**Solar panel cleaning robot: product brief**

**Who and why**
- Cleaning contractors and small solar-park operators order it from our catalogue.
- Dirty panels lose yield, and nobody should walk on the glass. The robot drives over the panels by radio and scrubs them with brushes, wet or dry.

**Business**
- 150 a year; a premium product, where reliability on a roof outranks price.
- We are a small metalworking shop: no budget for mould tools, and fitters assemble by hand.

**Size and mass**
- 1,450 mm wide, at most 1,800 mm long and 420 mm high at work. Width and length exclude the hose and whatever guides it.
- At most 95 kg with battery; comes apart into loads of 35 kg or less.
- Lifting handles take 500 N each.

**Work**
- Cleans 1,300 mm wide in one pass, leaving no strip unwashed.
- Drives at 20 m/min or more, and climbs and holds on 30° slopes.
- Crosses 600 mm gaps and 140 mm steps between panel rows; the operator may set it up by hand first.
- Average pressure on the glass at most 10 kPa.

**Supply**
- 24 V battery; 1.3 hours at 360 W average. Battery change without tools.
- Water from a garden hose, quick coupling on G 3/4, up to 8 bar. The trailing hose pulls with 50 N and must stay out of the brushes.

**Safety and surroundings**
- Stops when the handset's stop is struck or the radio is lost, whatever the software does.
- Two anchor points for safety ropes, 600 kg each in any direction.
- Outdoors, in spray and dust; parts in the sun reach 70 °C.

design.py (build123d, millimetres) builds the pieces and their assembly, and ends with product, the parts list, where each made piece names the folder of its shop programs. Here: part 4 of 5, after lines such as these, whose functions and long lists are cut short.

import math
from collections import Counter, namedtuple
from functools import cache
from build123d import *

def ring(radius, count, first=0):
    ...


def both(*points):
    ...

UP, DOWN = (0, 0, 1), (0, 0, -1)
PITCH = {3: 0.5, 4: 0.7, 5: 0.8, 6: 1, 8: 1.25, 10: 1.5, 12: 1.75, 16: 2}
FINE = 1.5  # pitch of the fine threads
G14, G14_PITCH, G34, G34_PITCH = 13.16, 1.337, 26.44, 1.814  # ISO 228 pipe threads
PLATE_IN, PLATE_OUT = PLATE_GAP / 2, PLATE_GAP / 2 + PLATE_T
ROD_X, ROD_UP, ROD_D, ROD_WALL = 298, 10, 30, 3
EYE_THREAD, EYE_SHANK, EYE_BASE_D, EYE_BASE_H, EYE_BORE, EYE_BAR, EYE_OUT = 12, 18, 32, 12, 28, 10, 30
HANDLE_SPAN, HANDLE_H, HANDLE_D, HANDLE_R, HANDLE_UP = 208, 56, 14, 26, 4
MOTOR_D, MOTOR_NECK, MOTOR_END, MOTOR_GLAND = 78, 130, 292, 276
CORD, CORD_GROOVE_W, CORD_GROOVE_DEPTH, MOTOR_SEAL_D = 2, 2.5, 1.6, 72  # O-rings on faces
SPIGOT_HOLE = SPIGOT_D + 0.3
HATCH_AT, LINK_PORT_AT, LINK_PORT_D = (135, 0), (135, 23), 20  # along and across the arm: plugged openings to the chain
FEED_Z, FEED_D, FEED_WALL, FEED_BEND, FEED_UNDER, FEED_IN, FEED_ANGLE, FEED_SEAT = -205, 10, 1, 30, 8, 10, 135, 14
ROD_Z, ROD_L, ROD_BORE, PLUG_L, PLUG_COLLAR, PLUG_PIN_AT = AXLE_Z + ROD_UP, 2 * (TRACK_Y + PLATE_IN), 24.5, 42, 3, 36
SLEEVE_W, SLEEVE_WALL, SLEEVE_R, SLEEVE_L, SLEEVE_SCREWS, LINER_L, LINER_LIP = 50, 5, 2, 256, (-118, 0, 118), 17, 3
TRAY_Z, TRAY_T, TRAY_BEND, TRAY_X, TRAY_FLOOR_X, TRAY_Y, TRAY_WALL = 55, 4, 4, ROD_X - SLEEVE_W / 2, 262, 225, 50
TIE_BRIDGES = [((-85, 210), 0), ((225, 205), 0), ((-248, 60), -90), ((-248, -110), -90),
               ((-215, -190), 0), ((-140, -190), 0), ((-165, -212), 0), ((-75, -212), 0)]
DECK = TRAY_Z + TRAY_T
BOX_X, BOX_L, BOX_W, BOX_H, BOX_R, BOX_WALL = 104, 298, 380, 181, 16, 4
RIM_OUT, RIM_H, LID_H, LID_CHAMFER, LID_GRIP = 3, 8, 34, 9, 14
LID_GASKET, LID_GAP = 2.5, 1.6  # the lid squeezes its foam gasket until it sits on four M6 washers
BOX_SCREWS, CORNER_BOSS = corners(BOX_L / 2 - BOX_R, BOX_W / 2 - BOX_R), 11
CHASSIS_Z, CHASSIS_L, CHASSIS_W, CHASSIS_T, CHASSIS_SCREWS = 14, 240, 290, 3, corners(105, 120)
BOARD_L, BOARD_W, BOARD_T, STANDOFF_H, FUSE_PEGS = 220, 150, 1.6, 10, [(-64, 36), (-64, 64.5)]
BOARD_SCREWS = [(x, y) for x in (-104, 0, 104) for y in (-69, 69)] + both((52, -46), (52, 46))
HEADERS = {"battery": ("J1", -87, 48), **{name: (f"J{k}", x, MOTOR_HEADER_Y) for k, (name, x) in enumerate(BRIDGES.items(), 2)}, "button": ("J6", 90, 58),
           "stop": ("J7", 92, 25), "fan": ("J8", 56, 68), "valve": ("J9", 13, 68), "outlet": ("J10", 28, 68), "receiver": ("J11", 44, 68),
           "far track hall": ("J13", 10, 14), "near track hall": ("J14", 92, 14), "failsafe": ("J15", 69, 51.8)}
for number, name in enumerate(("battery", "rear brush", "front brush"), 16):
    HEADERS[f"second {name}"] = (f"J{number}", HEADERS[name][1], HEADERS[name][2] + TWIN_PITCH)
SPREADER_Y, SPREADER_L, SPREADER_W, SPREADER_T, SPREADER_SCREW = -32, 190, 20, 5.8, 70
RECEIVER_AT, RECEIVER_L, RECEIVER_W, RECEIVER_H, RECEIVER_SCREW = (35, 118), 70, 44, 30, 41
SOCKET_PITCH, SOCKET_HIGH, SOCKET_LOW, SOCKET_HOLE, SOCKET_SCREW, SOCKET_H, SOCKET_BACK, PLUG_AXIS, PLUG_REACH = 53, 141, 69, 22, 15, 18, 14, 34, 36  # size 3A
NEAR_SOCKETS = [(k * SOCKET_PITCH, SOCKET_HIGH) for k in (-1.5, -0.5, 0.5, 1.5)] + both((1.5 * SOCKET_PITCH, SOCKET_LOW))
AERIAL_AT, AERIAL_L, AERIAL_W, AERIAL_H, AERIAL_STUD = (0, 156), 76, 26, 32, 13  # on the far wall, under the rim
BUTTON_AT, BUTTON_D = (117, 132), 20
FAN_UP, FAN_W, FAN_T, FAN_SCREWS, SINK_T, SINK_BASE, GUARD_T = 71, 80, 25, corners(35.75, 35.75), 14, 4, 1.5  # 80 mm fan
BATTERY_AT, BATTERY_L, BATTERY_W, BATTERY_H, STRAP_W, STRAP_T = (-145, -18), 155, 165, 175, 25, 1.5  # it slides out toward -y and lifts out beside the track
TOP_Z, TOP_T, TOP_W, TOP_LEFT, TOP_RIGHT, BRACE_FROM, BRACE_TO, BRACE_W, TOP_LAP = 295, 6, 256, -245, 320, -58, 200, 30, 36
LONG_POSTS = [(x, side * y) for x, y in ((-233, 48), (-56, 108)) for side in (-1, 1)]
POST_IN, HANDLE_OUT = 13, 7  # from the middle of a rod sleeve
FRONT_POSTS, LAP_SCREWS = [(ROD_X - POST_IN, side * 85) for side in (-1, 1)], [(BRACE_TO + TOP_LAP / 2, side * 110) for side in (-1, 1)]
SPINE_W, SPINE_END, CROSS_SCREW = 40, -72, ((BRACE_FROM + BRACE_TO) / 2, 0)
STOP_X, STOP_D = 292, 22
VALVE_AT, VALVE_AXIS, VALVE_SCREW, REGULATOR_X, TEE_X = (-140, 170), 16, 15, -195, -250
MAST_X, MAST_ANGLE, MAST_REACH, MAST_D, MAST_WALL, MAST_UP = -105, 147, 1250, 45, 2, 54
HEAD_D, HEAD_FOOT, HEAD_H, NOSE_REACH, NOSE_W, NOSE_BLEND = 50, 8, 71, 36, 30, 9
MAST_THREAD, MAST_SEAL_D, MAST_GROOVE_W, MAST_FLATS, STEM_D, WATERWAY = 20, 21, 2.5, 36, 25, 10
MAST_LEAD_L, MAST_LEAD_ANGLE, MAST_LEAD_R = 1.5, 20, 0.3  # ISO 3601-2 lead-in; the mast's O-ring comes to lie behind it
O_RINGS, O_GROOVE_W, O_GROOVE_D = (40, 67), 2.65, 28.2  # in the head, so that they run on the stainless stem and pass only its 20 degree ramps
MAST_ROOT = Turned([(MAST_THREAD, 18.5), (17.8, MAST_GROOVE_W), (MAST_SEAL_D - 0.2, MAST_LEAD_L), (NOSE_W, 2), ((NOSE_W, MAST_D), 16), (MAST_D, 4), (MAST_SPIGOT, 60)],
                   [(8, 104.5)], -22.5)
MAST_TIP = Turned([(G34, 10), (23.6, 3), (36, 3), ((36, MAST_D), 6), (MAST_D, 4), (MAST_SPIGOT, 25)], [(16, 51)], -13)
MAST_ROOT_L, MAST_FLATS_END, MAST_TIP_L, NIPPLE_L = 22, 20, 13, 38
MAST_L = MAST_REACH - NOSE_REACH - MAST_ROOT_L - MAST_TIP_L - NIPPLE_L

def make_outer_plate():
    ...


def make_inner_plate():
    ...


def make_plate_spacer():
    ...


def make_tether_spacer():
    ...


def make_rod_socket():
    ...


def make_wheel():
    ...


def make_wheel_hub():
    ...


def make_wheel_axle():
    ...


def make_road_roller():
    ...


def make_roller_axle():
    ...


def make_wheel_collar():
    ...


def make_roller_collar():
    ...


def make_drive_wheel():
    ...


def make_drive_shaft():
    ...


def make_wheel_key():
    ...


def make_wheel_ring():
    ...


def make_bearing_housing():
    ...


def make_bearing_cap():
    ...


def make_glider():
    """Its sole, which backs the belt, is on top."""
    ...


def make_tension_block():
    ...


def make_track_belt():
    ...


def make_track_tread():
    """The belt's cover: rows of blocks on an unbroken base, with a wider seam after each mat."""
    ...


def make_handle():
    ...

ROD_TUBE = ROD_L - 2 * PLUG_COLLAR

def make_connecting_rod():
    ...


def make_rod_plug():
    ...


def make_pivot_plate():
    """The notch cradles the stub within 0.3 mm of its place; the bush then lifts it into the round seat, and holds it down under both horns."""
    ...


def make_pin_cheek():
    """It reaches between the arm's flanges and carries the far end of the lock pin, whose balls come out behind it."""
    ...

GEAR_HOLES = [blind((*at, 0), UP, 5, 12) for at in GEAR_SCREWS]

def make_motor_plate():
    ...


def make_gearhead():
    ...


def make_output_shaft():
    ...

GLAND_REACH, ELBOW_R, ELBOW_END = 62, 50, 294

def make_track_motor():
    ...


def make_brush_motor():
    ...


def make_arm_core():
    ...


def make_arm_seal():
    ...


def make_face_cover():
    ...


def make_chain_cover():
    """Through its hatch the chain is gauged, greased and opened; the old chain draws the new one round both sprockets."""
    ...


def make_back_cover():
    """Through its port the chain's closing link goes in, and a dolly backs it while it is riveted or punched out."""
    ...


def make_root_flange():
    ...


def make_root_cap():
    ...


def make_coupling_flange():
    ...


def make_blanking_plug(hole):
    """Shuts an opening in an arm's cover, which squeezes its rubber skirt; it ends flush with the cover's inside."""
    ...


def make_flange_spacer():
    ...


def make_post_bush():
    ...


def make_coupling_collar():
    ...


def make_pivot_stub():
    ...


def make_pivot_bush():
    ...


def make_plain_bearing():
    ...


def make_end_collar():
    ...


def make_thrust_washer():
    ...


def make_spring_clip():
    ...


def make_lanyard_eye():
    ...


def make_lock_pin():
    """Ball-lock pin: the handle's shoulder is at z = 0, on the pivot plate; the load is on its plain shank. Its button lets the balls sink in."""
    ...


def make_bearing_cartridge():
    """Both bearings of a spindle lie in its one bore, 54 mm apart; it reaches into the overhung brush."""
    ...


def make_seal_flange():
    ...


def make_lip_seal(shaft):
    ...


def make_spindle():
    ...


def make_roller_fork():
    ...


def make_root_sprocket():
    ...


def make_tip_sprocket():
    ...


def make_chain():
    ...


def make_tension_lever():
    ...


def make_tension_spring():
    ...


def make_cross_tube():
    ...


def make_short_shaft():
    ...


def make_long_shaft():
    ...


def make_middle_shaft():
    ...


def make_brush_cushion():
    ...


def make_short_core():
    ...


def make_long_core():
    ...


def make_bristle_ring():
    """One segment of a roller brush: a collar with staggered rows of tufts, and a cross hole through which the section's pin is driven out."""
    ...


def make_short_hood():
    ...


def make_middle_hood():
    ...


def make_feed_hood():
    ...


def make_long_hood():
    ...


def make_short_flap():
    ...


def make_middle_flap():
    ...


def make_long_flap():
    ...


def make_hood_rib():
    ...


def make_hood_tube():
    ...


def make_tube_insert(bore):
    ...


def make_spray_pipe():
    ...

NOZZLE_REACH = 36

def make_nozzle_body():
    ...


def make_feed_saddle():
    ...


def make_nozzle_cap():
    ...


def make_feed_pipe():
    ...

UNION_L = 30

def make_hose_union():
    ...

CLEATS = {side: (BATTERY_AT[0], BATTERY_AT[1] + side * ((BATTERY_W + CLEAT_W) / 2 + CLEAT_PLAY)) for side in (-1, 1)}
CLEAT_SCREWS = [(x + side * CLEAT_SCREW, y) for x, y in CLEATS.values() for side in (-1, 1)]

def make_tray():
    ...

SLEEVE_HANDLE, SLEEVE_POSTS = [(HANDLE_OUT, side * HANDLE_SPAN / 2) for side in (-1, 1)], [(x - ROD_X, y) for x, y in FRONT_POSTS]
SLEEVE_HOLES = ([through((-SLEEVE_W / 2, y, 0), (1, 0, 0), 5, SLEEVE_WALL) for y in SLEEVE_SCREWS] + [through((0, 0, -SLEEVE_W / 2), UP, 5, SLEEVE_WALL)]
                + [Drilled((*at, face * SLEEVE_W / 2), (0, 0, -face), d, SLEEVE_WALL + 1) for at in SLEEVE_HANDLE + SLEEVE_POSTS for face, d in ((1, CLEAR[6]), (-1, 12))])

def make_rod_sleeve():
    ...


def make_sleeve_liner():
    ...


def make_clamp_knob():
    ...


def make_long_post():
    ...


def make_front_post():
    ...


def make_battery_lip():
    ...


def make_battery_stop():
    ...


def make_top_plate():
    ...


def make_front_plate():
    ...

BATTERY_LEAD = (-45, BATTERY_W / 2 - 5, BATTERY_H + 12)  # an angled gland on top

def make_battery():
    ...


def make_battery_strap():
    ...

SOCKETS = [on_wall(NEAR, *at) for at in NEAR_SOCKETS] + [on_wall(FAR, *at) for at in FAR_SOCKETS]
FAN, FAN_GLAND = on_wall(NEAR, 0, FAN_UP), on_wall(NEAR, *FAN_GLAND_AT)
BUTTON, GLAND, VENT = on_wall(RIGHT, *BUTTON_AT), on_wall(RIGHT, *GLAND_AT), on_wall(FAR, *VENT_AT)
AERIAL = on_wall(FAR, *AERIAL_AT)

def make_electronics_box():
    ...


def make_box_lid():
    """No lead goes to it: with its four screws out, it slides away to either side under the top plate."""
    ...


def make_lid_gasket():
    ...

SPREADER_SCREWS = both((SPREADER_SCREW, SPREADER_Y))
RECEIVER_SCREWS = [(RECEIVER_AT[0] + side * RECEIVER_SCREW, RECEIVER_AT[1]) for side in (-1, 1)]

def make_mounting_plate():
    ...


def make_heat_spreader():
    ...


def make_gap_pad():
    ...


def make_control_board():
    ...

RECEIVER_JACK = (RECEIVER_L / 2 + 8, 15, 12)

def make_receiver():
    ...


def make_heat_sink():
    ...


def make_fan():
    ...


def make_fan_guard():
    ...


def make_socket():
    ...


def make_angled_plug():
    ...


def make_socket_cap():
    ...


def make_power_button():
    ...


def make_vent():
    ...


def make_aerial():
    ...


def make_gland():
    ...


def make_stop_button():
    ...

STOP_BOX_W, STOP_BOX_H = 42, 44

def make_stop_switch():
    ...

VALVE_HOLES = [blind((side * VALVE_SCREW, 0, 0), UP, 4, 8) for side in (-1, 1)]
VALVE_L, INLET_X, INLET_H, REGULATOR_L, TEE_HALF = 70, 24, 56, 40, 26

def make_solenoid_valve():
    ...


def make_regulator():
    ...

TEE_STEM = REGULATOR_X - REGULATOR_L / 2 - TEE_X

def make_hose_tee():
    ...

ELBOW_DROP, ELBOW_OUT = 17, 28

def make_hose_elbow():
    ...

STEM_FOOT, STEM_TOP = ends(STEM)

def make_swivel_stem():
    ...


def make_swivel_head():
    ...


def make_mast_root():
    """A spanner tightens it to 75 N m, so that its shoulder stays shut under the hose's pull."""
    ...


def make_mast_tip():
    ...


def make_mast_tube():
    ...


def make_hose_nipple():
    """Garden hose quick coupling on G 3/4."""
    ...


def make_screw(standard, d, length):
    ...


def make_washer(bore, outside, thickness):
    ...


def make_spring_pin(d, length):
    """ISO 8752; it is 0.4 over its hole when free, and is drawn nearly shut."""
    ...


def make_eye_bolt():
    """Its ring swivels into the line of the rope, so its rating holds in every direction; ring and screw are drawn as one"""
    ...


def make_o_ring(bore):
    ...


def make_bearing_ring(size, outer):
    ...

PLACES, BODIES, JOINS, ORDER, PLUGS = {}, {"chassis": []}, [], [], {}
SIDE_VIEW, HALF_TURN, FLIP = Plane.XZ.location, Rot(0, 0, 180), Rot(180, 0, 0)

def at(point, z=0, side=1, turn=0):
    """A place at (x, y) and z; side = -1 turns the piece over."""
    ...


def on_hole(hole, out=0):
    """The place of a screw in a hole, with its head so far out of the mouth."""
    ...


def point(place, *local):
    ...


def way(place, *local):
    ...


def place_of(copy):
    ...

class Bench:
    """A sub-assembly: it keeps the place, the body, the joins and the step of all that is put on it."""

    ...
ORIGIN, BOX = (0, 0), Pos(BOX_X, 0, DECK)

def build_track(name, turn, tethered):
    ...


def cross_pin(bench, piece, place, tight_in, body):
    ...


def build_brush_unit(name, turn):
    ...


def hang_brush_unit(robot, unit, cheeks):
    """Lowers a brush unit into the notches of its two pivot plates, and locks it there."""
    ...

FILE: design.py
def build_box(centre):
    box = centre.aside("box", BOX)
    case = box.put("Electronics box")
    tray = box.aside("electronics", Pos(0, 0, CHASSIS_Z))
    sheet = tray.put("Mounting plate")
    tray.put("Standoff", *map(at, BOARD_SCREWS), come=DOWN, join=(sheet, "press"))
    bar = tray.put("Heat spreader", Pos(0, SPREADER_Y, CHASSIS_T))
    tray.screw("Button screw M4x8", *[at(hole, 0, -1) for hole in SPREADER_SCREWS])
    tray.put("Gap pad", Pos(0, SPREADER_Y, CHASSIS_T + SPREADER_T), join=(bar, "glue"))
    tray.put("Control board", Pos(0, 0, STANDOFF_H))
    tray.screw("Button screw M3x8", *[at(hole, STANDOFF_H + BOARD_T) for hole in BOARD_SCREWS])
    tray.put("Receiver", at(RECEIVER_AT, CHASSIS_T))
    tray.screw("Button screw M3x8", *[at(hole, CHASSIS_T + 4) for hole in RECEIVER_SCREWS])
    box.take(tray, travel=BOX_H)
    box.screw("Button screw M4x10", *[at(hole, CHASSIS_Z + CHASSIS_T) for hole in CHASSIS_SCREWS])
    for planes in (SOCKETS[:len(NEAR_SOCKETS)], SOCKETS[len(NEAR_SOCKETS):]):
        box.screw("Socket", *[plane.location for plane in planes], travel=20)
        box.screw("Button screw M3x8", *[plane.location * Pos(0, side * SOCKET_SCREW, 4) for plane in planes for side in (-1, 1)], travel=25)
    for piece, out in (("Heat sink", 0), ("Fan", SINK_T), ("Fan guard", SINK_T + FAN_T)):
        box.screw(piece, FAN.offset(out).location)
    box.screw("Cap screw M4x45", *[FAN.location * at(hole, SINK_T + FAN_T + GUARD_T) for hole in FAN_SCREWS])
    box.screw("Aerial", AERIAL.location)
    box.screw("Thin nut M12", AERIAL.location * at(ORIGIN, -BOX_WALL, -1), travel=20)
    for piece, plane in (("Power button", BUTTON), ("Cable gland", GLAND), ("Cable gland", FAN_GLAND), ("Vent", VENT)):
        box.screw(piece, plane.location)
    box.put("Lid gasket", Pos(0, 0, BOX_H + (LID_GAP - LID_GASKET) / 2), join=(case, "glue"))  # self-adhesive
    box.screw("Washer M6", *[at(hole, BOX_H) for hole in BOX_SCREWS], join=(case, "glue"))  # so that they stay when the lid is off
    box.put("Box lid", Pos(0, 0, BOX_H + LID_GAP))
    box.screw("Cap screw M6x25", *[at(hole, BOX_H + LID_GAP + LID_GRIP) for hole in BOX_SCREWS])
    centre.take(box)
    centre.screw("Button screw M6x16", *[at((BOX_X + x, y), TRAY_Z, -1) for x, y in BOX_SCREWS])


def build_top(centre):
    top = centre.aside("top", Pos(0, 0, TOP_Z))
    top.put("Top plate", Pos(0, 0, -TOP_T))
    top.put("Front plate", Pos(0, 0, -2 * TOP_T), come=DOWN)
    top.screw("Button screw M6x12", *map(at, (*LAP_SCREWS, CROSS_SCREW)))
    top.put("Stop button", Pos(STOP_X, 0, -TOP_T))
    top.put("Stop switch", Pos(STOP_X, 0, -2 * TOP_T), come=DOWN)
    swivel, heading = top.aside("swivel", Pos(MAST_X, 0, 0)), Rot(0, 0, MAST_ANGLE)
    swivel.put("Swivel stem")
    head = swivel.aside("head", heading, "mast")
    shell = head.put("Swivel head")
    for z, come in zip(O_RINGS, (DOWN, UP)):
        head.put("O-ring 25", Pos(0, 0, z), come=come)
    for size, z, side in ((6805, HEAD_FOOT, 1), (6904, HEAD_FOOT + HEAD_H, -1)):
        head.bearing(size, at(ORIGIN, z, side), (0, 0, -side), shell, inner_body="chassis")
    swivel.take(head)
    swivel.put("End collar", Pos(0, 0, STEM_TOP))
    swivel.screw("Sunk screw M6x12", Pos(0, 0, STEM_TOP + 5.92))
    swivel.hinge("mast", "chassis", (0, 0, MAST_UP))
    top.take(swivel, travel=40)
    top.screw("Thin nut M24", at((MAST_X, 0), -TOP_T, -1))
    top.put("Hose elbow", Pos(MAST_X, 0, STEM_FOOT), come=DOWN)
    centre.take(top, travel=80)
    centre.screw("Button screw M6x16", *[at(post, TOP_Z) for post in LONG_POSTS])
    centre.screw("Button screw M6x16", *[at(post, TOP_Z - TOP_T) for post in FRONT_POSTS])


def build_central_unit():
    centre = Bench("central")
    centre.put("Tray", Pos(0, 0, TRAY_Z))
    for name, turn, posts in (("front sleeve", Location(), SLEEVE_POSTS), ("rear sleeve", HALF_TURN, [])):
        place = turn * Pos(ROD_X, 0, ROD_Z)
        rail = centre.aside(name, place)
        rail.put("Rod sleeve")
        rail.put("Handle", Pos(HANDLE_OUT, 0, SLEEVE_W / 2) * Plane.YZ.location)
        if posts:
            rail.put("Front post", *[at(post, SLEEVE_W / 2) for post in posts])
        rail.screw("Button screw M6x16", *[at(hole, SLEEVE_W / 2 - SLEEVE_WALL, -1) for hole in SLEEVE_HANDLE + posts], travel=70)
        for side in (-1, 1):
            rail.put("Sleeve liner", Pos(0, side * SLEEVE_L / 2, 0) * Rot(side * 90, 0, 0), come=(0, side, 0))
        centre.take(rail, way(place, 1, 0, 0), 30)
        centre.screw("Button screw M5x12", *[place * on_hole(hole, TRAY_T) for hole in SLEEVE_HOLES[:len(SLEEVE_SCREWS)]], travel=15)
    water = centre.aside("water train", Pos(0, VALVE_AT[1], DECK))
    water.put("Solenoid valve", Pos(VALVE_AT[0], 0, 0))
    water.put("Regulator", Pos(REGULATOR_X, 0, VALVE_AXIS), come=(-1, 0, 0))
    water.put("Hose tee", Pos(TEE_X, 0, VALVE_AXIS), come=(-1, 0, 0))
    centre.take(water)
    centre.screw("Button screw M4x10", *[at((VALVE_AT[0] + side * VALVE_SCREW, VALVE_AT[1]), TRAY_Z, -1) for side in (-1, 1)])
    build_box(centre)
    centre.put("Long post", *[at(post, DECK) for post in LONG_POSTS])
    centre.screw("Button screw M6x16", *[at(post, TRAY_Z, -1) for post in LONG_POSTS])
    for piece, side in (("Battery lip", -1), ("Battery stop", 1)):
        centre.put(piece, at(CLEATS[side], DECK))
    centre.screw("Button screw M4x12", *[at(hole, TRAY_Z, -1) for hole in CLEAT_SCREWS])
    build_top(centre)
    return centre


def fit_rod(robot, name, side):
    rod = robot.aside(name, Pos(side * ROD_X, 0, ROD_Z) * SIDE_VIEW)
    bar = rod.put("Connecting rod", Pos(0, 0, -ROD_TUBE / 2))
    for end in (-1, 1):
        plug = rod.screw("Rod plug", at(ORIGIN, end * ROD_L / 2, end), join=(bar, "glue"))
        cross_pin(rod, "Spring pin 5x28", Pos(0, 0, end * (ROD_L / 2 - PLUG_PIN_AT)), plug, None)
    robot.take(rod, (0, -1, 0), ROD_L)
    robot.screw("Clamp knob", at((side * ROD_X, 0), ROD_Z - ROD_D / 2 - 15, -1), travel=15)


def fit_mast(robot):
    place = Pos(MAST_X, 0, TOP_Z + MAST_UP) * Rot(0, 0, MAST_ANGLE) * Pos(NOSE_REACH, 0, 0) * Rot(0, 90, 0)
    mast, end = robot.aside("mast tube", place, "mast"), MAST_ROOT_L + MAST_L + MAST_TIP_L
    pipe = mast.put("Mast tube", Pos(0, 0, MAST_ROOT_L))
    mast.put("Mast root", come=DOWN, join=(pipe, "glue"))
    mast.put("O-ring 17", Pos(0, 0, -MAST_LEAD_L - MAST_GROOVE_W / 2), come=DOWN)
    mast.put("Mast tip", at(ORIGIN, end, -1), join=(pipe, "glue"))
    mast.screw("Hose washer", Pos(0, 0, end - MAST_TIP.start))
    mast.screw("Hose nipple", Pos(0, 0, end))
    robot.take(mast, way(place, *UP), 20)


def fit_battery(robot):
    """The battery is lowered beside the near track and slid in under the top plate, over the lip and up to the stop, with every other lead plugged in."""
    aside = BATTERY_AT[1] + (BATTERY_W + TOP_W) / 2 + 3
    battery = robot.put("Battery", at(BATTERY_AT, DECK), path=[[0, 0, 11], [0, -aside, 0], [0, 0, 250]])
    strap = robot.put("Battery strap", at(BATTERY_AT, TRAY_Z + (BATTERY_H + TRAY_T) / 2), in_place="threaded")
    JOINS.extend([strap, held, "tie"] for held in (battery, "Tray-1"))  # the strap is drawn tight in its cam buckle


# Sockets by number, and how far each angled plug is turned; the other sockets are capped.
OUTLETS = {"rear brush": (1, 180), "front brush": (4, 0), "far track": (5, -90), "near track": (6, 0), "battery": (7, 0), "valve": (8, 0)}


def plug_in(robot, number):
    turns = dict(OUTLETS.values())
    place = BOX * SOCKETS[number - 1].location * Rot(0, 0, turns.get(number, 0))
    PLUGS[number] = robot.put("Angled plug" if number in turns else "Socket cap", place, path=[way(place, 0, 0, 30), [0, 0, 250]], join=(f"Socket-{number}", "snap"))


def build_robot():
    robot = Bench("")
    robot.steps = ORDER
    robot.take(build_central_unit())
    fit_rod(robot, "front rod", 1)
    fit_rod(robot, "rear rod", -1)
    near, far = build_track("near track", Location(), False), build_track("far track", HALF_TURN, True)
    for track in (near, far):
        robot.take(track, way(track.frame, *UP), 130)
        robot.screw("Washer M10", *[track.frame * at(end, PLATE_OUT) for end in both((ROD_X, ROD_UP))])
        robot.screw("Hex bolt M10x25", *[track.frame * at(end, PLATE_OUT + 2) for end in both((ROD_X, ROD_UP))])
    hang_brush_unit(robot, build_brush_unit("front", Location()), (near.outer_pivot, far.inner_pivot))
    hang_brush_unit(robot, build_brush_unit("rear", HALF_TURN), (far.outer_pivot, near.inner_pivot))
    fit_mast(robot)
    inlet = OUTLETS["battery"][0]
    for number, _ in sorted(enumerate(SOCKETS, 1), key=lambda socket: round(socket[1].origin.Z)):
        if number != inlet:
            plug_in(robot, number)
    fit_battery(robot)
    plug_in(robot, inlet)


# Wiring and hoses

POWER, PAIRED, SIGNAL = "2.5 mm2", "1 mm2", "0.25 mm2"
# Free lengths of each harness, from one end or hold to the next
LENGTHS = {"Box battery": [180], "Box second battery": [165], "Box far track": [135], "Box near track": [135], "Box far track hall": [245], "Box near track hall": [225],
           "Box rear brush": [180], "Box front brush": [180], "Box second rear brush": [180], "Box second front brush": [180], "Box valve": [150], "Box outlet": [145],
           "Box button": [140], "Box receiver": [75], "Box failsafe": [95], "Aerial lead": [250], "Front brush lead": [325], "Battery lead": [305], "Valve lead": [220],
           "Stop lead": [180, 255], "Fan lead": [120, 345], "Near track lead": [325], "Far track lead": [340, 75, 210], "Rear brush lead": [335, 350, 90, 215],
           "Supply hose": [255], "Front hose": [215, 314, 435], "Rear hose": [88, 173, 440]}


def conductors(circuit):
    """Net, pin of the board's header, size, colour and steady amps of each conductor."""
    tag = circuit.removeprefix("second ").upper().replace(" ", "_")
    return {"track": [("SAFE", 1, SIGNAL, "orange", 0.35), (f"{tag}_A", 2, PAIRED, "brown", 5), (f"{tag}_A", 3, PAIRED, "brown", 5), (f"{tag}_B", 4, PAIRED, "blue", 5),
                      (f"{tag}_B", 5, PAIRED, "blue", 5), ("BRAKE_LOW", 6, SIGNAL, "violet", 0.35)],
            "hall": [("HALL_5V", 1, SIGNAL, "red", 0.02), (f"{tag}1", 2, SIGNAL, "white", 0.01), (f"{tag}2", 3, SIGNAL, "grey", 0.01), ("GND", 4, SIGNAL, "black", 0.02),
                     ("GND", 5, SIGNAL, "green", 0)],  # the last is the drain of their screen
            "brush": [(f"{tag}_A", 1, POWER, "brown", 9), (f"{tag}_B", 2, POWER, "blue", 9)],
            "battery": [("GND", 1, "AWG12", "black", 20.5), ("BAT", 2, "AWG12", "red", 20.5)],  # one of two like pairs
            "valve": [("SAFE", 1, SIGNAL, "orange", 0.25), ("VALVE_LOW", 2, SIGNAL, "violet", 0.25)],
            "outlet": [("AUX", 1, SIGNAL, "orange", 1), ("GND", 4, SIGNAL, "black", 1)],
            "button": [("KEY", 1, "0.5 mm2", "red", 2.5), ("VSW", 3, "0.5 mm2", "orange", 2.5)],
            "stop": [("COIL_RUN", 1, "0.34 mm2", "brown", 0.2), ("COIL", 2, "0.34 mm2", "white", 0.2), ("SAFE", 3, "0.34 mm2", "black", 1.1), ("SAFE_RUN", 4, "0.34 mm2", "blue", 1.1)],
            "failsafe": [("LOOP", 1, "AWG22", "brown", 0.2), ("COIL_RUN", 2, "AWG22", "white", 0.2), ("SAFE_RUN", 5, "AWG22", "black", 1.1), ("LOOP", 6, "AWG22", "blue", 1.1)],
            "fan": [("AUX", 1, "AWG24", "red", 0.1), ("GND", 2, "AWG24", "black", 0.1)],
            "receiver": [("+5V", 1, SIGNAL, "red", 0.2), ("RADIO", 2, SIGNAL, "white", 0.01), ("GND", 3, SIGNAL, "black", 0.2)]}[circuit.split()[-1]]


def end_on(copy, by, spot, out, **more):
    return {"on": copy, "by": by, "at": point(place_of(copy), *spot), "out": way(place_of(copy), *out), **more}


def header(circuit, **more):
    return {"board": "Control board-1", "ref": HEADERS[circuit][0], "keyed": "coding keys and labels", **more}


def socket_back(number, count, up=0):
    pins = {str(k): point(place_of(f"Socket-{number}"), x, y + up, -SOCKET_BACK) for k, (x, y) in enumerate(ring(3 if up else 4, count), 1)}
    return end_on(f"Socket-{number}", "screw", (0, up, -SOCKET_BACK), DOWN, pins=pins)


def outer_plug(circuit):
    """Inserts of 40 A contacts, two for a brush and four for the battery, and of twelve 10 A contacts for the others; battery and track motors take two a pole."""
    number = OUTLETS[circuit][0]
    return {**end_on(PLUGS[number], "heavy-duty", (PLUG_REACH, 0, PLUG_AXIS), (1, 0, 0)), "on": f"Socket-{number}", "drawn": PLUGS[number],
            "keyed": "coding pins in the insert", "amps": 40 if circuit.split()[-1] in ("battery", "brush") else 10}


def harness(name, ends, *runs, **more):
    """Puts a free length behind each end or hold that a run leaves."""
    lengths = iter(LENGTHS.get(name, [0] * 9))
    runs = [[item for stop in run[:-1] for item in ([stop, next(lengths)] if isinstance(stop, str) else [list(stop)])] + [run[-1]] for run in runs]
    return {"name": name, "ends": ends, "runs": runs, **more}


def box_loom(circuit, unit):
    """Single wires from a header of the board to what sits in the box."""
    wires = [[net, f"board.{pin}", f"unit.{k}", f"{size} {colour}" + " silicone" * (amps >= 5), amps] for k, (net, pin, size, colour, amps) in enumerate(conductors(circuit), 1)]
    loom = harness(f"Box {circuit}", {"board": header(circuit), "unit": unit}, ["board", "unit"], wires=wires, after="Vent-1")
    return {**loom, "runs": [{"via": run, "cover": "twisted"} for run in loom["runs"]]} if "hall" in circuit else loom


def last_motor_plug():
    """Outside leads and hoses are laid with it, before the battery goes in."""
    return PLUGS[OUTLETS["front brush"][0]]


def lead(circuit, kind, d, unit, via, gland=None, **holds):
    """The jacketed lead of a unit: to its plug on the box, or through a gland to the board."""
    wires = conductors(circuit) + (conductors(f"{circuit} hall") if "track" in circuit else [])
    step = {"after": "Vent-1" if gland else last_motor_plug()}
    if circuit == "battery":
        wires, step = 2 * [(net, pin, "4 mm2", colour, amps) for net, pin, _, colour, amps in wires], {}
    cores = [[net, str(k), str(pin if gland else k), f"{colour} {size}", amps] for k, (net, pin, size, colour, amps) in enumerate(wires, 1)]
    if gland:
        holds["gland"] = {"by": gland, "at": point(place_of(gland), 0, 0, 10), "along": way(place_of(gland), *DOWN)}
    return harness(f"{circuit.capitalize()} lead", {"unit": unit, "box": header(circuit, fitted_in_place=True) if gland else outer_plug(circuit)}, ["unit", *via, "box"], holds=holds,
                   cables=[{"kind": kind, "d": d, "from": "unit", "to": "box", "cores": cores}], **step)


def hose(name, start, end, via, **holds):
    """Every hose is rated for 8 bar, also behind the regulator."""
    return harness(f"{name} hose", {"in": start, "out": end}, ["in", *via, "out"], holds=holds, cables=[{"kind": "PU hose 10x7", "d": FEED_D, "from": "in", "to": "out"}],
                   after=last_motor_plug())


def tray_tie(number, under=0):
    """A releasable tie for a hose on the tray, or for a lead of that diameter under it."""
    spot, heading = TIE_BRIDGES[number]
    return {"tie": "Tray-1", "at": [*spot, TRAY_Z - under / 2 - 0.2 if under else DECK + FEED_D / 2 + 0.2], "along": way(Rot(0, 0, heading), 1, 0, 0)}


TRACK_LEAD_D, BRUSH_LEAD_D = 9, 8.3

def build_harnesses():
    looms = [box_loom(circuit, socket_back(OUTLETS["battery"][0], 2, up)) for circuit, up in (("battery", 4), ("second battery", -4))]
    looms += [box_loom(track + part, socket_back(OUTLETS[track][0], len(conductors(track + part)), up)) for track in ("far track", "near track") for part, up in (("", 5), (" hall", -5))]
    looms += [box_loom(circuit, socket_back(OUTLETS[circuit][0], 2)) for circuit in ("rear brush", "front brush", "valve")]
    looms += [box_loom(circuit, socket_back(number, 2)) for circuit, number in (("second rear brush", 2), ("second front brush", 3), ("outlet", 9))]
    looms += [box_loom(circuit, end_on("Receiver-1", "lead", (x, -10, RECEIVER_H), UP, pitch=2, row=[1, 0, 0])) for circuit, x in (("receiver", 0), ("failsafe", 22))]
    looms += [box_loom("button", end_on("Power button-1", "solder", (0, 0, -30), DOWN, pitch=6, row=[0, 1, 0])),
              harness("Aerial lead", {"aerial": end_on("Aerial-1", "lead", (0, 0, -AERIAL_STUD), DOWN), "receiver": end_on("Receiver-1", "SMA", RECEIVER_JACK, (1, 0, 0))},
                      ["aerial", (BOX_X + 25, 130, 205), (BOX_X + 95, 125, 165), (BOX_X + 122, 130, 115), "receiver"], cables=[{"kind": "coax RG316", "d": 2.5, "from": "aerial", "to": "receiver"}], after="Vent-1")]

    def track_motor(k):
        return end_on(f"Track motor-{k}", "lead", (GLAND_REACH, 0, MOTOR_GLAND), (1, 0, 0))

    def brush_motor(k):
        return end_on(f"Brush motor-{k}", "lead", (ELBOW_R, 0, ELBOW_END), UP)

    hybrid, twin = "4x1 + 6x0.25 screened hybrid motor cable", "2x2.5 PUR flex cable"  # the four Hall cores are twisted under a screen of their own
    handle_tie = {"tie": "Handle-2", "at": [(HANDLE_D + BRUSH_LEAD_D) / 2 + 0.2 - ROD_X - HANDLE_OUT, -60, ROD_Z + SLEEVE_W / 2 + HANDLE_H], "along": [0, -1, 0]}
    leads = [lead("near track", hybrid, TRACK_LEAD_D, track_motor(1), [(345, -45, 86), (332, -125, 104), (297, -195, 118)]),
             lead("far track", hybrid, TRACK_LEAD_D, track_motor(2), [(-345, -20, 74), (-335, -115, 56), (-292, -178, 46), "first", "second", (-25, -203, 38), (14, -215, 58)],
                  first=tray_tie(4, TRACK_LEAD_D), second=tray_tie(5, TRACK_LEAD_D)),
             lead("front brush", twin, BRUSH_LEAD_D, brush_motor(1), [(385, -140, 140), (325, -220, 185)]),
             lead("rear brush", twin, BRUSH_LEAD_D, brush_motor(2),
                  [(-372, 105, 140), (-325, 122, 152), (-278, 85, 162), "handle", (-290, -160, 155), (-282, -228, 95), (-245, -228, 48), "first", "second", (-36, -220, 95), (-46, -224, 165)],
                  handle=handle_tie, first=tray_tie(6, BRUSH_LEAD_D), second=tray_tie(7, BRUSH_LEAD_D)),
             lead("battery", "4x4 silicone cable", 11.4, end_on("Battery-1", "lead", BATTERY_LEAD, (0, 1, 0)), [(-172, 165, 238), (-95, 218, 208)]),
             lead("valve", "2x0.25 cable", 5, end_on("Solenoid valve-1", "lead", (-8, 15, 56), (0, 1, 0)), [(-120, 220, 120)]),
             lead("stop", "4x0.34 cable", 5.2, end_on("Stop switch-1", "screw", (0, -STOP_BOX_W / 2, -32), (0, -1, 0)), [(303, -62, 245), (314, -102, 228), (302, -124, 208), "gland", (190, -85, 190)], "Cable gland-1"),
             lead("fan", "2x0.25 cable", 5.2, end_on("Fan-1", "lead", (0, -FAN_W / 2, 14), (0, -1, 0)), [(88, -228, 68), (58, -236, 78), "gland", (52, -110, 112), (70, -25, 150), (135, 45, 152)], "Cable gland-2")]

    def tee(side):
        return end_on("Hose tee-1", "fitting", (0, side * TEE_HALF, 0), (0, side, 0))

    def union(k):
        return end_on(f"Hose union-{k}", "fitting", (0, 0, UNION_L / 2), UP)

    hoses = [hose("Supply", end_on("Hose elbow-1", "fitting", (0, ELBOW_OUT, -ELBOW_DROP), (0, 1, 0)), end_on("Solenoid valve-1", "fitting", (INLET_X, 0, INLET_H), UP), [(-108, 100, 256), (-114, 162, 205)]),
             hose("Front", tee(1), union(1), [(-200, 250, 72), "first", "second", (400, 205, 75)], first=tray_tie(0), second=tray_tie(1)),
             hose("Rear", tee(-1), union(2), ["first", "second", (-298, -200, 62), (-420, -210, 80)], first=tray_tie(2), second=tray_tie(3))]
    return looms + leads + hoses


# Pieces

ALU, SHEET, PROFILE, CAST = "aluminium 6061-T6", "aluminium 5052-H32", "aluminium 6063-T6", "aluminium A356"
STAINLESS, ACETAL = "stainless steel 303", "acetal (POM)"
FOAM = "foam"  # closed-cell EPDM: soft for the gasket, dense for the cushions
SILVER, BLACK, DARK, NAVY = "#dadada anodised aluminium", "#1e1e1f anodised aluminium", "#4a4a4a anodised aluminium", "#1d3557 anodised aluminium"
STEEL, RUBBER, GREY, CONNECTOR = "stainless steel", "black rubber", "#9a9a96 plastic", "#a2a5a8 paint"
TRACK_GEARMOTOR = "DC gear motor 24 V 200 W, 48:1, IP65, with spring-applied brake and Hall encoder"
TRACK_BELT = "timing belt 100 T10 / 2240 with K13 guide, polyurethane with steel cord, with a vulcanised 11 mm block-profile cover"
BRUSH_GEARMOTOR = "DC gear motor 24 V 180 W, 15:1, IP65, with thermal cut-out in the winding"
TOP_BEARING = "deep groove ball bearing 6904-2RS, 20 x 37 x 9, stainless"


def made(folder, material, finish, **more):
    return {"folder": folder, "material": material, "finish": finish, **more}


def bought(name, finish, material, grams, **more):
    return {"bought": name, "finish": finish, "material": material, "grams": grams, **more}


def standard(name):
    return {"bought": name, "finish": STEEL}


def thread(male, d, pitch, start, end):
    return {"male": male, "d": d, "pitch": pitch, "from": start, "to": end}


def tapped(holes):
    return [thread(False, hole.d, PITCH[hole.d], hole.at, tuple(Vector(hole.at) + Vector(hole.along) * hole.tapped)) for hole in holes]


def copies(piece, shape):
    return [place * shape for place in PLACES[piece]]


PIECES = {
    "Outer plate": made("outer_plate", ALU, SILVER),
    "Inner plate": made("inner_plate", ALU, SILVER),
    "Plate spacer": made("plate_spacer", ALU, SILVER),
    "Rod socket": made("rod_socket", ALU, SILVER),
    "Drive wheel": made("drive_wheel", ALU, SILVER),
    "Bearing housing": made("bearing_housing", ALU, SILVER),
    "Bearing cap": made("bearing_cap", ALU, SILVER),
    "Tension block": made("tension_block", ALU, SILVER),
    "Wheel collar": made("wheel_collar", ALU, SILVER),
    "Roller collar": made("roller_collar", ALU, SILVER),
    "Root cap": made("root_cap", ALU, SILVER),
    "Rod plug": made("rod_plug", ALU, SILVER),
    "Face cover": made("face_cover", ALU, SILVER),
    "Chain cover": made("chain_cover", ALU, SILVER),
    "Back cover": made("back_cover", ALU, SILVER),
    "Root flange": made("root_flange", ALU, SILVER),
    "Coupling flange": made("coupling_flange", ALU, SILVER),
    "Flange spacer": made("flange_spacer", ALU, SILVER),
    "Post bush": made("post_bush", ALU, SILVER),
    "Bearing cartridge": made("bearing_cartridge", ALU, SILVER),
    "Seal flange": made("seal_flange", ALU, SILVER),
    "Wheel hub": made("wheel_hub", ALU, SILVER),
    "Battery lip": made("battery_lip", ALU, SILVER),
    "Battery stop": made("battery_stop", ALU, SILVER),
    "Hood rib": made("hood_rib", ALU, SILVER),
    "Mounting plate": made("mounting_plate", ALU, SILVER),
    "Heat spreader": made("heat_spreader", ALU, SILVER),
    "Coupling collar": made("coupling_collar", ALU, SILVER),
    "Short shaft": made("short_shaft", ALU, SILVER),
    "Middle shaft": made("middle_shaft", ALU, SILVER),
    "Long shaft": made("long_shaft", ALU, SILVER),
    "Rod sleeve": made("rod_sleeve", ALU, SILVER),
    "Hood tube": made("hood_tube", PROFILE, SILVER),
    "Spray pipe": made("spray_pipe", PROFILE, SILVER),
    "Connecting rod": made("connecting_rod", PROFILE, BLACK),
    "Mast tube": made("mast_tube", PROFILE, BLACK),
    "Cross tube": made("cross_tube", PROFILE, DARK),
    "Long post": made("long_post", ALU, BLACK),
    "Front post": made("front_post", ALU, BLACK),
    "Front plate": made("front_plate", ALU, BLACK),
    "Handle": made("handle", ALU, BLACK),  # bent as T4, then aged to T6
    "Top plate": made("top_plate", "aluminium 7075-T6", BLACK),
    "Arm core": made("arm_core", "aluminium 7075-T6", BLACK),
    "End collar": made("end_collar", ALU, BLACK),
    "Swivel head": made("swivel_head", ALU, BLACK, threads=[thread(False, MAST_THREAD, FINE, (NOSE_REACH, 0, MAST_UP), (8, 0, MAST_UP))]),
    "Mast root": made("mast_root", "aluminium 7075-T6", BLACK, threads=[thread(True, MAST_THREAD, FINE, (0, 0, -2.5), (0, 0, MAST_ROOT.start))]),
    "Mast tip": made("mast_tip", ALU, BLACK, threads=[thread(True, G34, G34_PITCH, (0, 0, -3), (0, 0, MAST_TIP.start))]),
    "Short hood": made("short_hood", SHEET, SILVER),
    "Middle hood": made("middle_hood", SHEET, SILVER),
    "Feed hood": made("feed_hood", SHEET, SILVER),
    "Long hood": made("long_hood", SHEET, SILVER),
    "Tray": made("tray", SHEET, SILVER),
    "Short flap": made("short_flap", "PP", "#2a5c9e plastic"),
    "Middle flap": made("middle_flap", "PP", "#2a5c9e plastic"),
    "Long flap": made("long_flap", "PP", "#2a5c9e plastic"),
    "Drive shaft": made("drive_shaft", "stainless steel 420", STEEL),
    "Tether spacer": made("tether_spacer", "stainless steel 420", STEEL),
    "Pivot bush": made("pivot_bush", STAINLESS, STEEL),
    "Roller fork": made("roller_fork", STAINLESS, STEEL),
    "Pivot stub": made("pivot_stub", STAINLESS, STEEL),
    "Root sprocket": made("root_sprocket", STAINLESS, STEEL),
    "Tip sprocket": made("tip_sprocket", STAINLESS, STEEL),
    "Swivel stem": made("swivel_stem", STAINLESS, STEEL),
    "Wheel axle": made("wheel_axle", "aluminium 7075-T6", SILVER),
    "Roller axle": made("roller_axle", "aluminium 7075-T6", SILVER),
    "Pivot plate": made("pivot_plate", "aluminium 7075-T6", SILVER),
    "Pin cheek": made("pin_cheek", "aluminium 7075-T6", SILVER),
    "Motor plate": made("motor_plate", "aluminium 7075-T6", SILVER),
    "Spindle": made("spindle", "stainless steel 420", STEEL),
    "Feed pipe": made("feed_pipe", "stainless steel 304", STEEL),
    "Wheel ring": made("wheel_ring", "stainless steel 304", STEEL),
    "Idler wheel": made("wheel", "HDPE", "black plastic"),
    "Middle wheel": made("wheel", "HDPE", "#d4d4d0 plastic"),
    "Road roller": made("road_roller", ALU, SILVER),
    "Tension lever": made("tension_lever", ACETAL, "black plastic"),
    "Tension spring": made("tension_spring", "spring steel", "zinc steel"),
    "Thrust washer": made("thrust_washer", ACETAL, "black plastic"),
    "Sleeve liner": made("sleeve_liner", ACETAL, GREY),
    "Glider": made("glider", "HDPE", "black plastic"),
    "Lid gasket": made("lid_gasket", FOAM, RUBBER),
    "Brush cushion": made("brush_cushion", FOAM, RUBBER),
    "Short core": made("short_core", "ABS", GREY),
    "Long core": made("long_core", "ABS", GREY),
    "Electronics box": made("electronics_box", CAST, "#1b1b1c paint"),
    "Box lid": made("box_lid", CAST, "#1b1b1c paint"),
    "Heat sink": made("heat_sink", ALU, NAVY),
    "Fan guard": made("fan_guard", SHEET, NAVY),
    "Control board": made("control_board", "FR4", "green"),
    "Track belt": bought(TRACK_BELT, "#3a3a3a plastic", "TPU", 1200),
    "Track tread": bought(TRACK_BELT, RUBBER, "rubber CR", 2450),
    "Chain": bought("roller chain ISO 606 05B-1, 98 links with riveting link, at most 8.6 over the pins, greased", "blackened steel", "steel C45", 140),
    "Wheel key": bought("parallel key DIN 6885 A 8x7x36", STEEL, "stainless steel 304", 15),
    "Track motor": bought(TRACK_GEARMOTOR, "#2b2b2b paint", ALU, 2600),
    "Track gearhead": bought(TRACK_GEARMOTOR, SILVER, ALU, 1150, threads=tapped(GEAR_HOLES)),
    "Track output": bought(TRACK_GEARMOTOR, STEEL, "stainless steel 420", 100),
    "Brush motor": bought(BRUSH_GEARMOTOR, "#2b2b2b paint", ALU, 2100),
    "Brush gearhead": bought(BRUSH_GEARMOTOR, SILVER, ALU, 950, threads=tapped(GEAR_HOLES)),
    "Brush output": bought(BRUSH_GEARMOTOR, STEEL, "stainless steel 420", 100),
    "Blanking plug": bought("push-in rubber blanking plug 66", "#d2d2d2 rubber", "rubber EPDM", 10),
    "Port plug": bought("push-in rubber blanking plug 20", "#d2d2d2 rubber", "rubber EPDM", 2),
    "Plain bearing": bought("polymer plain bearing sleeve 20 x 23 x 10", GREY, "PA6-GF30", 2),
    "Lanyard eye": bought("crimp eye M4 for 1.6 mm wire rope", STEEL, "stainless steel 304", 1),
    "Tube insert 14": bought("flush end cap for a tube of 14 mm bore", "black plastic", "LDPE", 1),
    "Tube insert 16": bought("flush end cap for a tube of 16 mm bore", "black plastic", "LDPE", 1),
    "Tube insert 21": bought("flush end cap for a tube of 21 mm bore", "black plastic", "LDPE", 1),
    "Lip seal 14": bought("shaft seal 14x22x4", RUBBER, "rubber NBR", 2),
    "Lip seal 17": bought("shaft seal 17x25x4", RUBBER, "rubber NBR", 2),
    "Spring clip": bought("R-clip DIN 11024, spring clip of 3 mm wire", STEEL, "stainless spring steel 301", 10, flexible=True),
    "Lock pin": bought("ball-lock pin 8 x 20, four balls", STEEL, "stainless steel 304", 49),
    "Bristle ring": bought("roller brush segment 180 x 60 x 47.5, PBT bristles", "#1673ad plastic", "bristles", 60),
    "Nozzle body": bought("nozzle holder, clamp saddle for 20 mm pipe, 10 bar", "black plastic", "PP", 8, threads=[thread(True, 13, FINE, (NOZZLE_REACH - 10, 0, 0), (NOZZLE_REACH, 0, 0))]),
    "Nozzle cap": bought("flat spray nozzle cap 0.8 l/min, 10 bar", "#c8202a plastic", ACETAL, 4, threads=[thread(False, 13, FINE, (0, 0, -8), (0, 0, 0))]),
    "Feed saddle": bought("clamp saddle for 20 mm pipe with 10 mm push-in branch, 10 bar", "black plastic", "PP", 12),
    "Hose union": bought("push-in union with clamp collets for 10 mm tube and hose, 10 bar", "black plastic", ACETAL, 8),
    "Tether eye": bought("swivel eye bolt M12x18, grade 10, working load 750 kg in any direction", "zinc steel", "alloy steel 42CrMo4", 170,
                         threads=[thread(True, EYE_THREAD, PITCH[EYE_THREAD], (0, 0, 0), (0, 0, -EYE_SHANK))]),
    "Clamp knob": bought("star knob screw M5x15 with locking patch", "black plastic", "PA6", 10, threads=[thread(True, 5, PITCH[5], (0, 0, 0), (0, 0, -15))]),
    "Battery": bought("LiFePO4 battery 24 V 20 Ah 50 A (100 A for 10 s), IP65, with BMS protection, thermistor, 50 A main fuse and lead", "#262627 plastic", "ABS", 5000),
    "Battery strap": bought("lashing strap 25 mm with cam buckle", "black fabric", "fabric", 40),
    "Receiver": bought("safety radio receiver 868 MHz 5 V 1 W, serial output and two force-guided stop contacts", "black plastic", "ABS", 110),
    "Gap pad": bought("self-adhesive thermal gap pad 190 x 20 x 1.5", "grey rubber", "silicone", 10),
    "Fan": bought("fan 80 x 25, 24 V 2 W, IP68", "#1d3557 plastic", "PBT-GF30", 95),
    "Socket": bought("bulkhead socket size 3A with insert, seal and locking clip, IP65", CONNECTOR, "zinc", 45),
    "Angled plug": bought("angled plug size 3A with insert and gland, IP65", CONNECTOR, "zinc", 70),
    "Socket cap": bought("protective cap size 3A", CONNECTOR, "zinc", 25),
    "Power button": bought("latching push switch 24 V 5 A, IP67, M20", "#0f8a55 plastic", "PA6", 25, threads=[thread(True, BUTTON_D, FINE, (0, 0, 0), (0, 0, -10))]),
    "Stop button": bought("latching emergency stop head for a 22 mm hole, 40 mm mushroom, 28 mm high", "#b5122e plastic", "PA6", 30, threads=[thread(True, STOP_D, FINE, (0, 0, 0), (0, 0, -16))]),
    "Stop switch": bought("stop switch block 24 V 3 A, two contacts, normally closed, IP67, screw terminals", "black plastic", "PA6", 60, threads=[thread(False, STOP_D, FINE, (0, 0, 0), (0, 0, -13))]),
    "Vent": bought("membrane vent M12, IP68", "black plastic", "PA6", 3, threads=[thread(True, 12, FINE, (0, 0, 0), (0, 0, -8))]),
    "Aerial": bought("low-profile aerial 868 MHz for a metal wall, M12 stud, IP67, with seal and coax lead", "#d4d4d0 plastic", "ASA", 50,
                     threads=[thread(True, 12, FINE, (0, 0, 0), (0, 0, -AERIAL_STUD))]),
    "Cable gland": {"bought": "GLAND M12"},
    "Solenoid valve": bought("solenoid water valve 24 V 6 W, G1/4, normally closed, with push-in inlet", "black plastic", "PA6-GF30", 220,
                             threads=tapped(VALVE_HOLES) + [thread(False, G14, G14_PITCH, (-VALVE_L / 2, 0, VALVE_AXIS), (12 - VALVE_L / 2, 0, VALVE_AXIS))]),
    "Regulator": bought("water pressure regulator G1/4, 0 to 4 bar, with gauge to 10 bar", STEEL, "stainless steel 304", 190,
                        threads=[thread(male, G14, G14_PITCH, (x, 0, 0), (x + length, 0, 0)) for male, x, length in ((True, REGULATOR_L / 2, 9), (False, -REGULATOR_L / 2, 12))]),
    "Hose tee": bought("push-in tee G1/4 for 10 mm hose, 10 bar", "black plastic", ACETAL, 35, threads=[thread(True, G14, G14_PITCH, (TEE_STEM, 0, 0), (TEE_STEM + 9, 0, 0))]),
    "Hose elbow": bought("push-in elbow G1/4 for 10 mm hose", "black plastic", ACETAL, 28, threads=[thread(True, G14, G14_PITCH, (0, 0, 0), (0, 0, 9))]),
    "Hose nipple": bought("garden hose tap connector G3/4", "black plastic", ACETAL, 15, threads=[thread(False, G34, G34_PITCH, (0, 0, 0), (0, 0, 14))]),
    "Hose washer": bought("flat hose seal G3/4, 24 x 16 x 2.5", RUBBER, "rubber EPDM", 1),
    "O-ring 17": {"bought": "ORING 17x2", "material": "rubber EPDM"},
    "O-ring 25": {"bought": "ORING 25x2", "material": "rubber EPDM"},
    "O-ring 70": {"bought": "ORING 70x2", "material": "rubber NBR"},
    "Arm seal": bought("endless seal of 2 mm round cord, 857 long", RUBBER, "rubber NBR", 3),
    "Spring pin 5x22": bought("slotted spring pin ISO 8752, 5x22", STEEL, "stainless spring steel 301", 2),
    "Spring pin 5x28": bought("slotted spring pin ISO 8752, 5x28", STEEL, "stainless spring steel 301", 3),
    "Spring pin 6x55": bought("slotted spring pin ISO 8752, 6x55", STEEL, "stainless spring steel 301", 8),
    "Pipe plug M16x16": bought("sealing screw plug M16x16", STEEL, "stainless steel 304", 19, threads=[thread(True, 16, PITCH[16], (0, 0, 0), (0, 0, -16))]),
    "Bearing 6000 inner": standard("BEARING 6000"),
    "Bearing 6000 outer": standard("BEARING 6000"),
    "Bearing 6004 inner": standard("BEARING 6004"),
    "Bearing 6004 outer": standard("BEARING 6004"),
    "Bearing 6005 inner": standard("BEARING 6005"),
    "Bearing 6005 outer": standard("BEARING 6005"),
    "Bearing 6003 inner": standard("BEARING 6003"),
    "Bearing 6003 outer": standard("BEARING 6003"),
    "Bearing 6805 inner": standard("BEARING 6805"),
    "Bearing 6805 outer": standard("BEARING 6805"),
    "Bearing 6904 inner": bought(TOP_BEARING, STEEL, "stainless steel 420", 13),
    "Bearing 6904 outer": bought(TOP_BEARING, STEEL, "stainless steel 420", 24),
    "Cap screw M4x8": standard("ISO4762 M4x8"),
    "Cap screw M4x20": standard("ISO4762 M4x20"),
    "Cap screw M4x45": standard("ISO4762 M4x45"),
    "Cap screw M5x45": standard("ISO4762 M5x45"),
    "Cap screw M6x25": standard("ISO4762 M6x25"),
    "Cap screw M6x35": standard("ISO4762 M6x35"),
    "Cap screw M6x40": standard("ISO4762 M6x40"),
    "Button screw M3x8": standard("ISO7380 M3x8"),
    "Button screw M4x8": standard("ISO7380 M4x8"),
    "Button screw M4x10": standard("ISO7380 M4x10"),
    "Button screw M4x12": standard("ISO7380 M4x12"),
    "Button screw M5x12": standard("ISO7380 M5x12"),
    "Button screw M5x16": standard("ISO7380 M5x16"),
    "Button screw M6x12": standard("ISO7380 M6x12"),
    "Button screw M6x16": standard("ISO7380 M6x16"),
    "Button screw M8x20": standard("ISO7380 M8x20"),
    "Button screw M12x20": bought("button head screw ISO 7380 M12 x 20", STEEL, "stainless steel 304", 28, threads=[thread(True, EYE_THREAD, PITCH[EYE_THREAD], (0, 0, 0), (0, 0, -20))]),
    "Sunk screw M4x12": standard("ISO10642 M4x12"),
    "Sunk screw M4x30": standard("ISO10642 M4x30"),
    "Sunk screw M5x16": standard("ISO10642 M5x16"),
    "Sunk screw M5x20": standard("ISO10642 M5x20"),
    "Sunk screw M5x40": standard("ISO10642 M5x40"),
    "Sunk screw M6x12": standard("ISO10642 M6x12"),
    "Set screw M4x8": standard("ISO4026 M4x8"),
    "Set screw M6x10": standard("ISO4026 M6x10"),
    "Hex bolt M5x45": standard("ISO4017 M5x45"),
    "Hex bolt M8x20": standard("ISO4017 M8x20"),
    "Hex bolt M10x25": standard("ISO4017 M10x25"),
    "Lock nut M5": standard("ISO7040 M5"),
    "Thin nut M12": standard("ISO4035 M12x1.5"),
    "Thin nut M24": standard("ISO4035 M24x1.5"),
    "Washer M6": standard("ISO7089 M6"),
    "Clinch nut M6": standard("CLINCH M6"),
    "Washer M8": standard("ISO7089 M8"),
    "Washer M10": standard("ISO7089 M10"),
    "Standoff": standard("STANDOFF M3x10"),
    "Dowel pin 4x18": standard("ISO2338 4x18"),
    "Dowel pin 4x24": standard("ISO2338 4x24"),
    "Rivet": standard("RIVET 4x3.5"),
}

if __name__ == "__main__":
    build_robot()
    assembly = Compound(children=[
        *copies("Outer plate", make_outer_plate()),  # Outer plate
        *copies("Inner plate", make_inner_plate()),  # Inner plate
        *copies("Plate spacer", make_plate_spacer()),  # Plate spacer
        *copies("Rod socket", make_rod_socket()),  # Rod socket
        *copies("Drive wheel", make_drive_wheel()),  # Drive wheel
        *copies("Bearing housing", make_bearing_housing()),  # Bearing housing
        *copies("Bearing cap", make_bearing_cap()),  # Bearing cap
        *copies("Tension block", make_tension_block()),  # Tension block
        *copies("Wheel collar", make_wheel_collar()),  # Wheel collar
        *copies("Roller collar", make_roller_collar()),  # Roller collar
        *copies("Root cap", make_root_cap()),  # Root cap
        *copies("Rod plug", make_rod_plug()),  # Rod plug
        *copies("Face cover", make_face_cover()),  # Face cover
        *copies("Chain cover", make_chain_cover()),  # Chain cover
        *copies("Back cover", make_back_cover()),  # Back cover
        *copies("Root flange", make_root_flange()),  # Root flange
        *copies("Coupling flange", make_coupling_flange()),  # Coupling flange
        *copies("Flange spacer", make_flange_spacer()),  # Flange spacer
        *copies("Post bush", make_post_bush()),  # Post bush
        *copies("Bearing cartridge", make_bearing_cartridge()),  # Bearing cartridge
        *copies("Seal flange", make_seal_flange()),  # Seal flange
        *copies("Wheel hub", make_wheel_hub()),  # Wheel hub
        *copies("Battery lip", make_battery_lip()),  # Battery lip
        *copies("Battery stop", make_battery_stop()),  # Battery stop
        *copies("Hood rib", make_hood_rib()),  # Hood rib
        *copies("Mounting plate", make_mounting_plate()),  # Mounting plate
        *copies("Heat spreader", make_heat_spreader()),  # Heat spreader
        *copies("Coupling collar", make_coupling_collar()),  # Coupling collar
        *copies("Short shaft", make_short_shaft()),  # Short shaft
        *copies("Middle shaft", make_middle_shaft()),  # Middle shaft
        *copies("Long shaft", make_long_shaft()),  # Long shaft
        *copies("Rod sleeve", make_rod_sleeve()),  # Rod sleeve
        *copies("Hood tube", make_hood_tube()),  # Hood tube
        *copies("Spray pipe", make_spray_pipe()),  # Spray pipe
        *copies("Connecting rod", make_connecting_rod()),  # Connecting rod
        *copies("Mast tube", make_mast_tube()),  # Mast tube
        *copies("Cross tube", make_cross_tube()),  # Cross tube
        *copies("Long post", make_long_post()),  # Long post
        *copies("Front post", make_front_post()),  # Front post
        *copies("Front plate", make_front_plate()),  # Front plate
        *copies("Handle", make_handle()),  # Handle
        *copies("Top plate", make_top_plate()),  # Top plate
        *copies("Arm core", make_arm_core()),  # Arm core
        *copies("End collar", make_end_collar()),  # End collar
        *copies("Swivel head", make_swivel_head()),  # Swivel head
        *copies("Mast root", make_mast_root()),  # Mast root
        *copies("Mast tip", make_mast_tip()),  # Mast tip
        *copies("Short hood", make_short_hood()),  # Short hood
        *copies("Middle hood", make_middle_hood()),  # Middle hood
        *copies("Feed hood", make_feed_hood()),  # Feed hood
        *copies("Long hood", make_long_hood()),  # Long hood
        *copies("Tray", make_tray()),  # Tray
        *copies("Short flap", make_short_flap()),  # Short flap
        *copies("Middle flap", make_middle_flap()),  # Middle flap
        *copies("Long flap", make_long_flap()),  # Long flap
        *copies("Drive shaft", make_drive_shaft()),  # Drive shaft
        *copies("Tether spacer", make_tether_spacer()),  # Tether spacer
        *copies("Roller fork", make_roller_fork()),  # Roller fork
        *copies("Pivot stub", make_pivot_stub()),  # Pivot stub
        *copies("Root sprocket", make_root_sprocket()),  # Root sprocket
        *copies("Tip sprocket", make_tip_sprocket()),  # Tip sprocket
        *copies("Swivel stem", make_swivel_stem()),  # Swivel stem
        *copies("Wheel axle", make_wheel_axle()),  # Wheel axle
        *copies("Roller axle", make_roller_axle()),  # Roller axle
        *copies("Pivot plate", make_pivot_plate()),  # Pivot plate
        *copies("Pin cheek", make_pin_cheek()),  # Pin cheek
        *copies("Motor plate", make_motor_plate()),  # Motor plate
        *copies("Spindle", make_spindle()),  # Spindle
        *copies("Feed pipe", make_feed_pipe()),  # Feed pipe
        *copies("Wheel ring", make_wheel_ring()),  # Wheel ring
        *copies("Idler wheel", make_wheel()),  # Idler wheel
        *copies("Middle wheel", make_wheel()),  # Middle wheel
        *copies("Road roller", make_road_roller()),  # Road roller
        *copies("Tension lever", make_tension_lever()),  # Tension lever
        *copies("Tension spring", make_tension_spring()),  # Tension spring
        *copies("Thrust washer", make_thrust_washer()),  # Thrust washer
        *copies("Pivot bush", make_pivot_bush()),  # Pivot bush
        *copies("Sleeve liner", make_sleeve_liner()),  # Sleeve liner
        *copies("Glider", make_glider()),  # Glider
        *copies("Lid gasket", make_lid_gasket()),  # Lid gasket
        *copies("Brush cushion", make_brush_cushion()),  # Brush cushion
        *copies("Short core", make_short_core()),  # Short core
        *copies("Long core", make_long_core()),  # Long core
        *copies("Electronics box", make_electronics_box()),  # Electronics box
        *copies("Box lid", make_box_lid()),  # Box lid
        *copies("Heat sink", make_heat_sink()),  # Heat sink
        *copies("Fan guard", make_fan_guard()),  # Fan guard
        *copies("Control board", make_control_board()),  # Control board
        *copies("Track belt", make_track_belt()),  # Track belt
        *copies("Track tread", make_track_tread()),  # Track tread
        *copies("Chain", make_chain()),  # Chain
        *copies("Wheel key", make_wheel_key()),  # Wheel key
        *copies("Track motor", make_track_motor()),  # Track motor
        *copies("Track gearhead", make_gearhead()),  # Track gearhead
        *copies("Track output", make_output_shaft()),  # Track output
        *copies("Brush motor", make_brush_motor()),  # Brush motor
        *copies("Brush gearhead", make_gearhead()),  # Brush gearhead
        *copies("Brush output", make_output_shaft()),  # Brush output
        *copies("Blanking plug", make_blanking_plug(SPIGOT_HOLE)),  # Blanking plug
        *copies("Port plug", make_blanking_plug(LINK_PORT_D)),  # Port plug
        *copies("Plain bearing", make_plain_bearing()),  # Plain bearing
        *copies("Lanyard eye", make_lanyard_eye()),  # Lanyard eye
        *copies("Tube insert 14", make_tube_insert(14)),  # Tube insert 14
        *copies("Tube insert 16", make_tube_insert(16)),  # Tube insert 16
        *copies("Tube insert 21", make_tube_insert(21)),  # Tube insert 21
        *copies("Lip seal 14", make_lip_seal(14)),  # Lip seal 14
        *copies("Lip seal 17", make_lip_seal(17)),  # Lip seal 17
        *copies("Spring clip", make_spring_clip()),  # Spring clip
        *copies("Lock pin", make_lock_pin()),  # Lock pin
        *copies("Bristle ring", make_bristle_ring()),  # Bristle ring
        *copies("Nozzle body", make_nozzle_body()),  # Nozzle body
        *copies("Nozzle cap", make_nozzle_cap()),  # Nozzle cap
        *copies("Feed saddle", make_feed_saddle()),  # Feed saddle
        *copies("Hose union", make_hose_union()),  # Hose union
        *copies("Tether eye", make_eye_bolt()),  # Tether eye
        *copies("Clamp knob", make_clamp_knob()),  # Clamp knob
        *copies("Battery", make_battery()),  # Battery
        *copies("Battery strap", make_battery_strap()),  # Battery strap
        *copies("Receiver", make_receiver()),  # Receiver
        *copies("Gap pad", make_gap_pad()),  # Gap pad
        *copies("Fan", make_fan()),  # Fan
        *copies("Socket", make_socket()),  # Socket
        *copies("Angled plug", make_angled_plug()),  # Angled plug
        *copies("Socket cap", make_socket_cap()),  # Socket cap
        *copies("Power button", make_power_button()),  # Power button
        *copies("Stop button", make_stop_button()),  # Stop button
        *copies("Stop switch", make_stop_switch()),  # Stop switch
        *copies("Vent", make_vent()),  # Vent
        *copies("Aerial", make_aerial()),  # Aerial
        *copies("Cable gland", make_gland()),  # Cable gland
        *copies("Solenoid valve", make_solenoid_valve()),  # Solenoid valve
        *copies("Regulator", make_regulator()),  # Regulator
        *copies("Hose tee", make_hose_tee()),  # Hose tee
        *copies("Hose elbow", make_hose_elbow()),  # Hose elbow
        *copies("Hose nipple", make_hose_nipple()),  # Hose nipple
        *copies("Hose washer", make_washer(16, 24, 2.5)),  # Hose washer
        *copies("O-ring 17", make_o_ring(17)),  # O-ring 17
        *copies("O-ring 25", make_o_ring(25)),  # O-ring 25
        *copies("O-ring 70", make_o_ring(MOTOR_SEAL_D - CORD)),  # O-ring 70
        *copies("Arm seal", make_arm_seal()),  # Arm seal
        *copies("Spring pin 5x22", make_spring_pin(5, 22)),  # Spring pin 5x22
        *copies("Spring pin 5x28", make_spring_pin(5, 28)),  # Spring pin 5x28
        *copies("Spring pin 6x55", make_spring_pin(6, 55)),  # Spring pin 6x55
        *copies("Pipe plug M16x16", make_screw("ISO4026", 16, 16)),  # Pipe plug M16x16
        *copies("Bearing 6000 inner", make_bearing_ring(6000, False)),  # Bearing 6000 inner
        *copies("Bearing 6000 outer", make_bearing_ring(6000, True)),  # Bearing 6000 outer
        *copies("Bearing 6004 inner", make_bearing_ring(6004, False)),  # Bearing 6004 inner
        *copies("Bearing 6004 outer", make_bearing_ring(6004, True)),  # Bearing 6004 outer
        *copies("Bearing 6005 inner", make_bearing_ring(6005, False)),  # Bearing 6005 inner
        *copies("Bearing 6005 outer", make_bearing_ring(6005, True)),  # Bearing 6005 outer
        *copies("Bearing 6003 inner", make_bearing_ring(6003, False)),  # Bearing 6003 inner
        *copies("Bearing 6003 outer", make_bearing_ring(6003, True)),  # Bearing 6003 outer
        *copies("Bearing 6805 inner", make_bearing_ring(6805, False)),  # Bearing 6805 inner
        *copies("Bearing 6805 outer", make_bearing_ring(6805, True)),  # Bearing 6805 outer
        *copies("Bearing 6904 inner", make_bearing_ring(6904, False)),  # Bearing 6904 inner
        *copies("Bearing 6904 outer", make_bearing_ring(6904, True)),  # Bearing 6904 outer
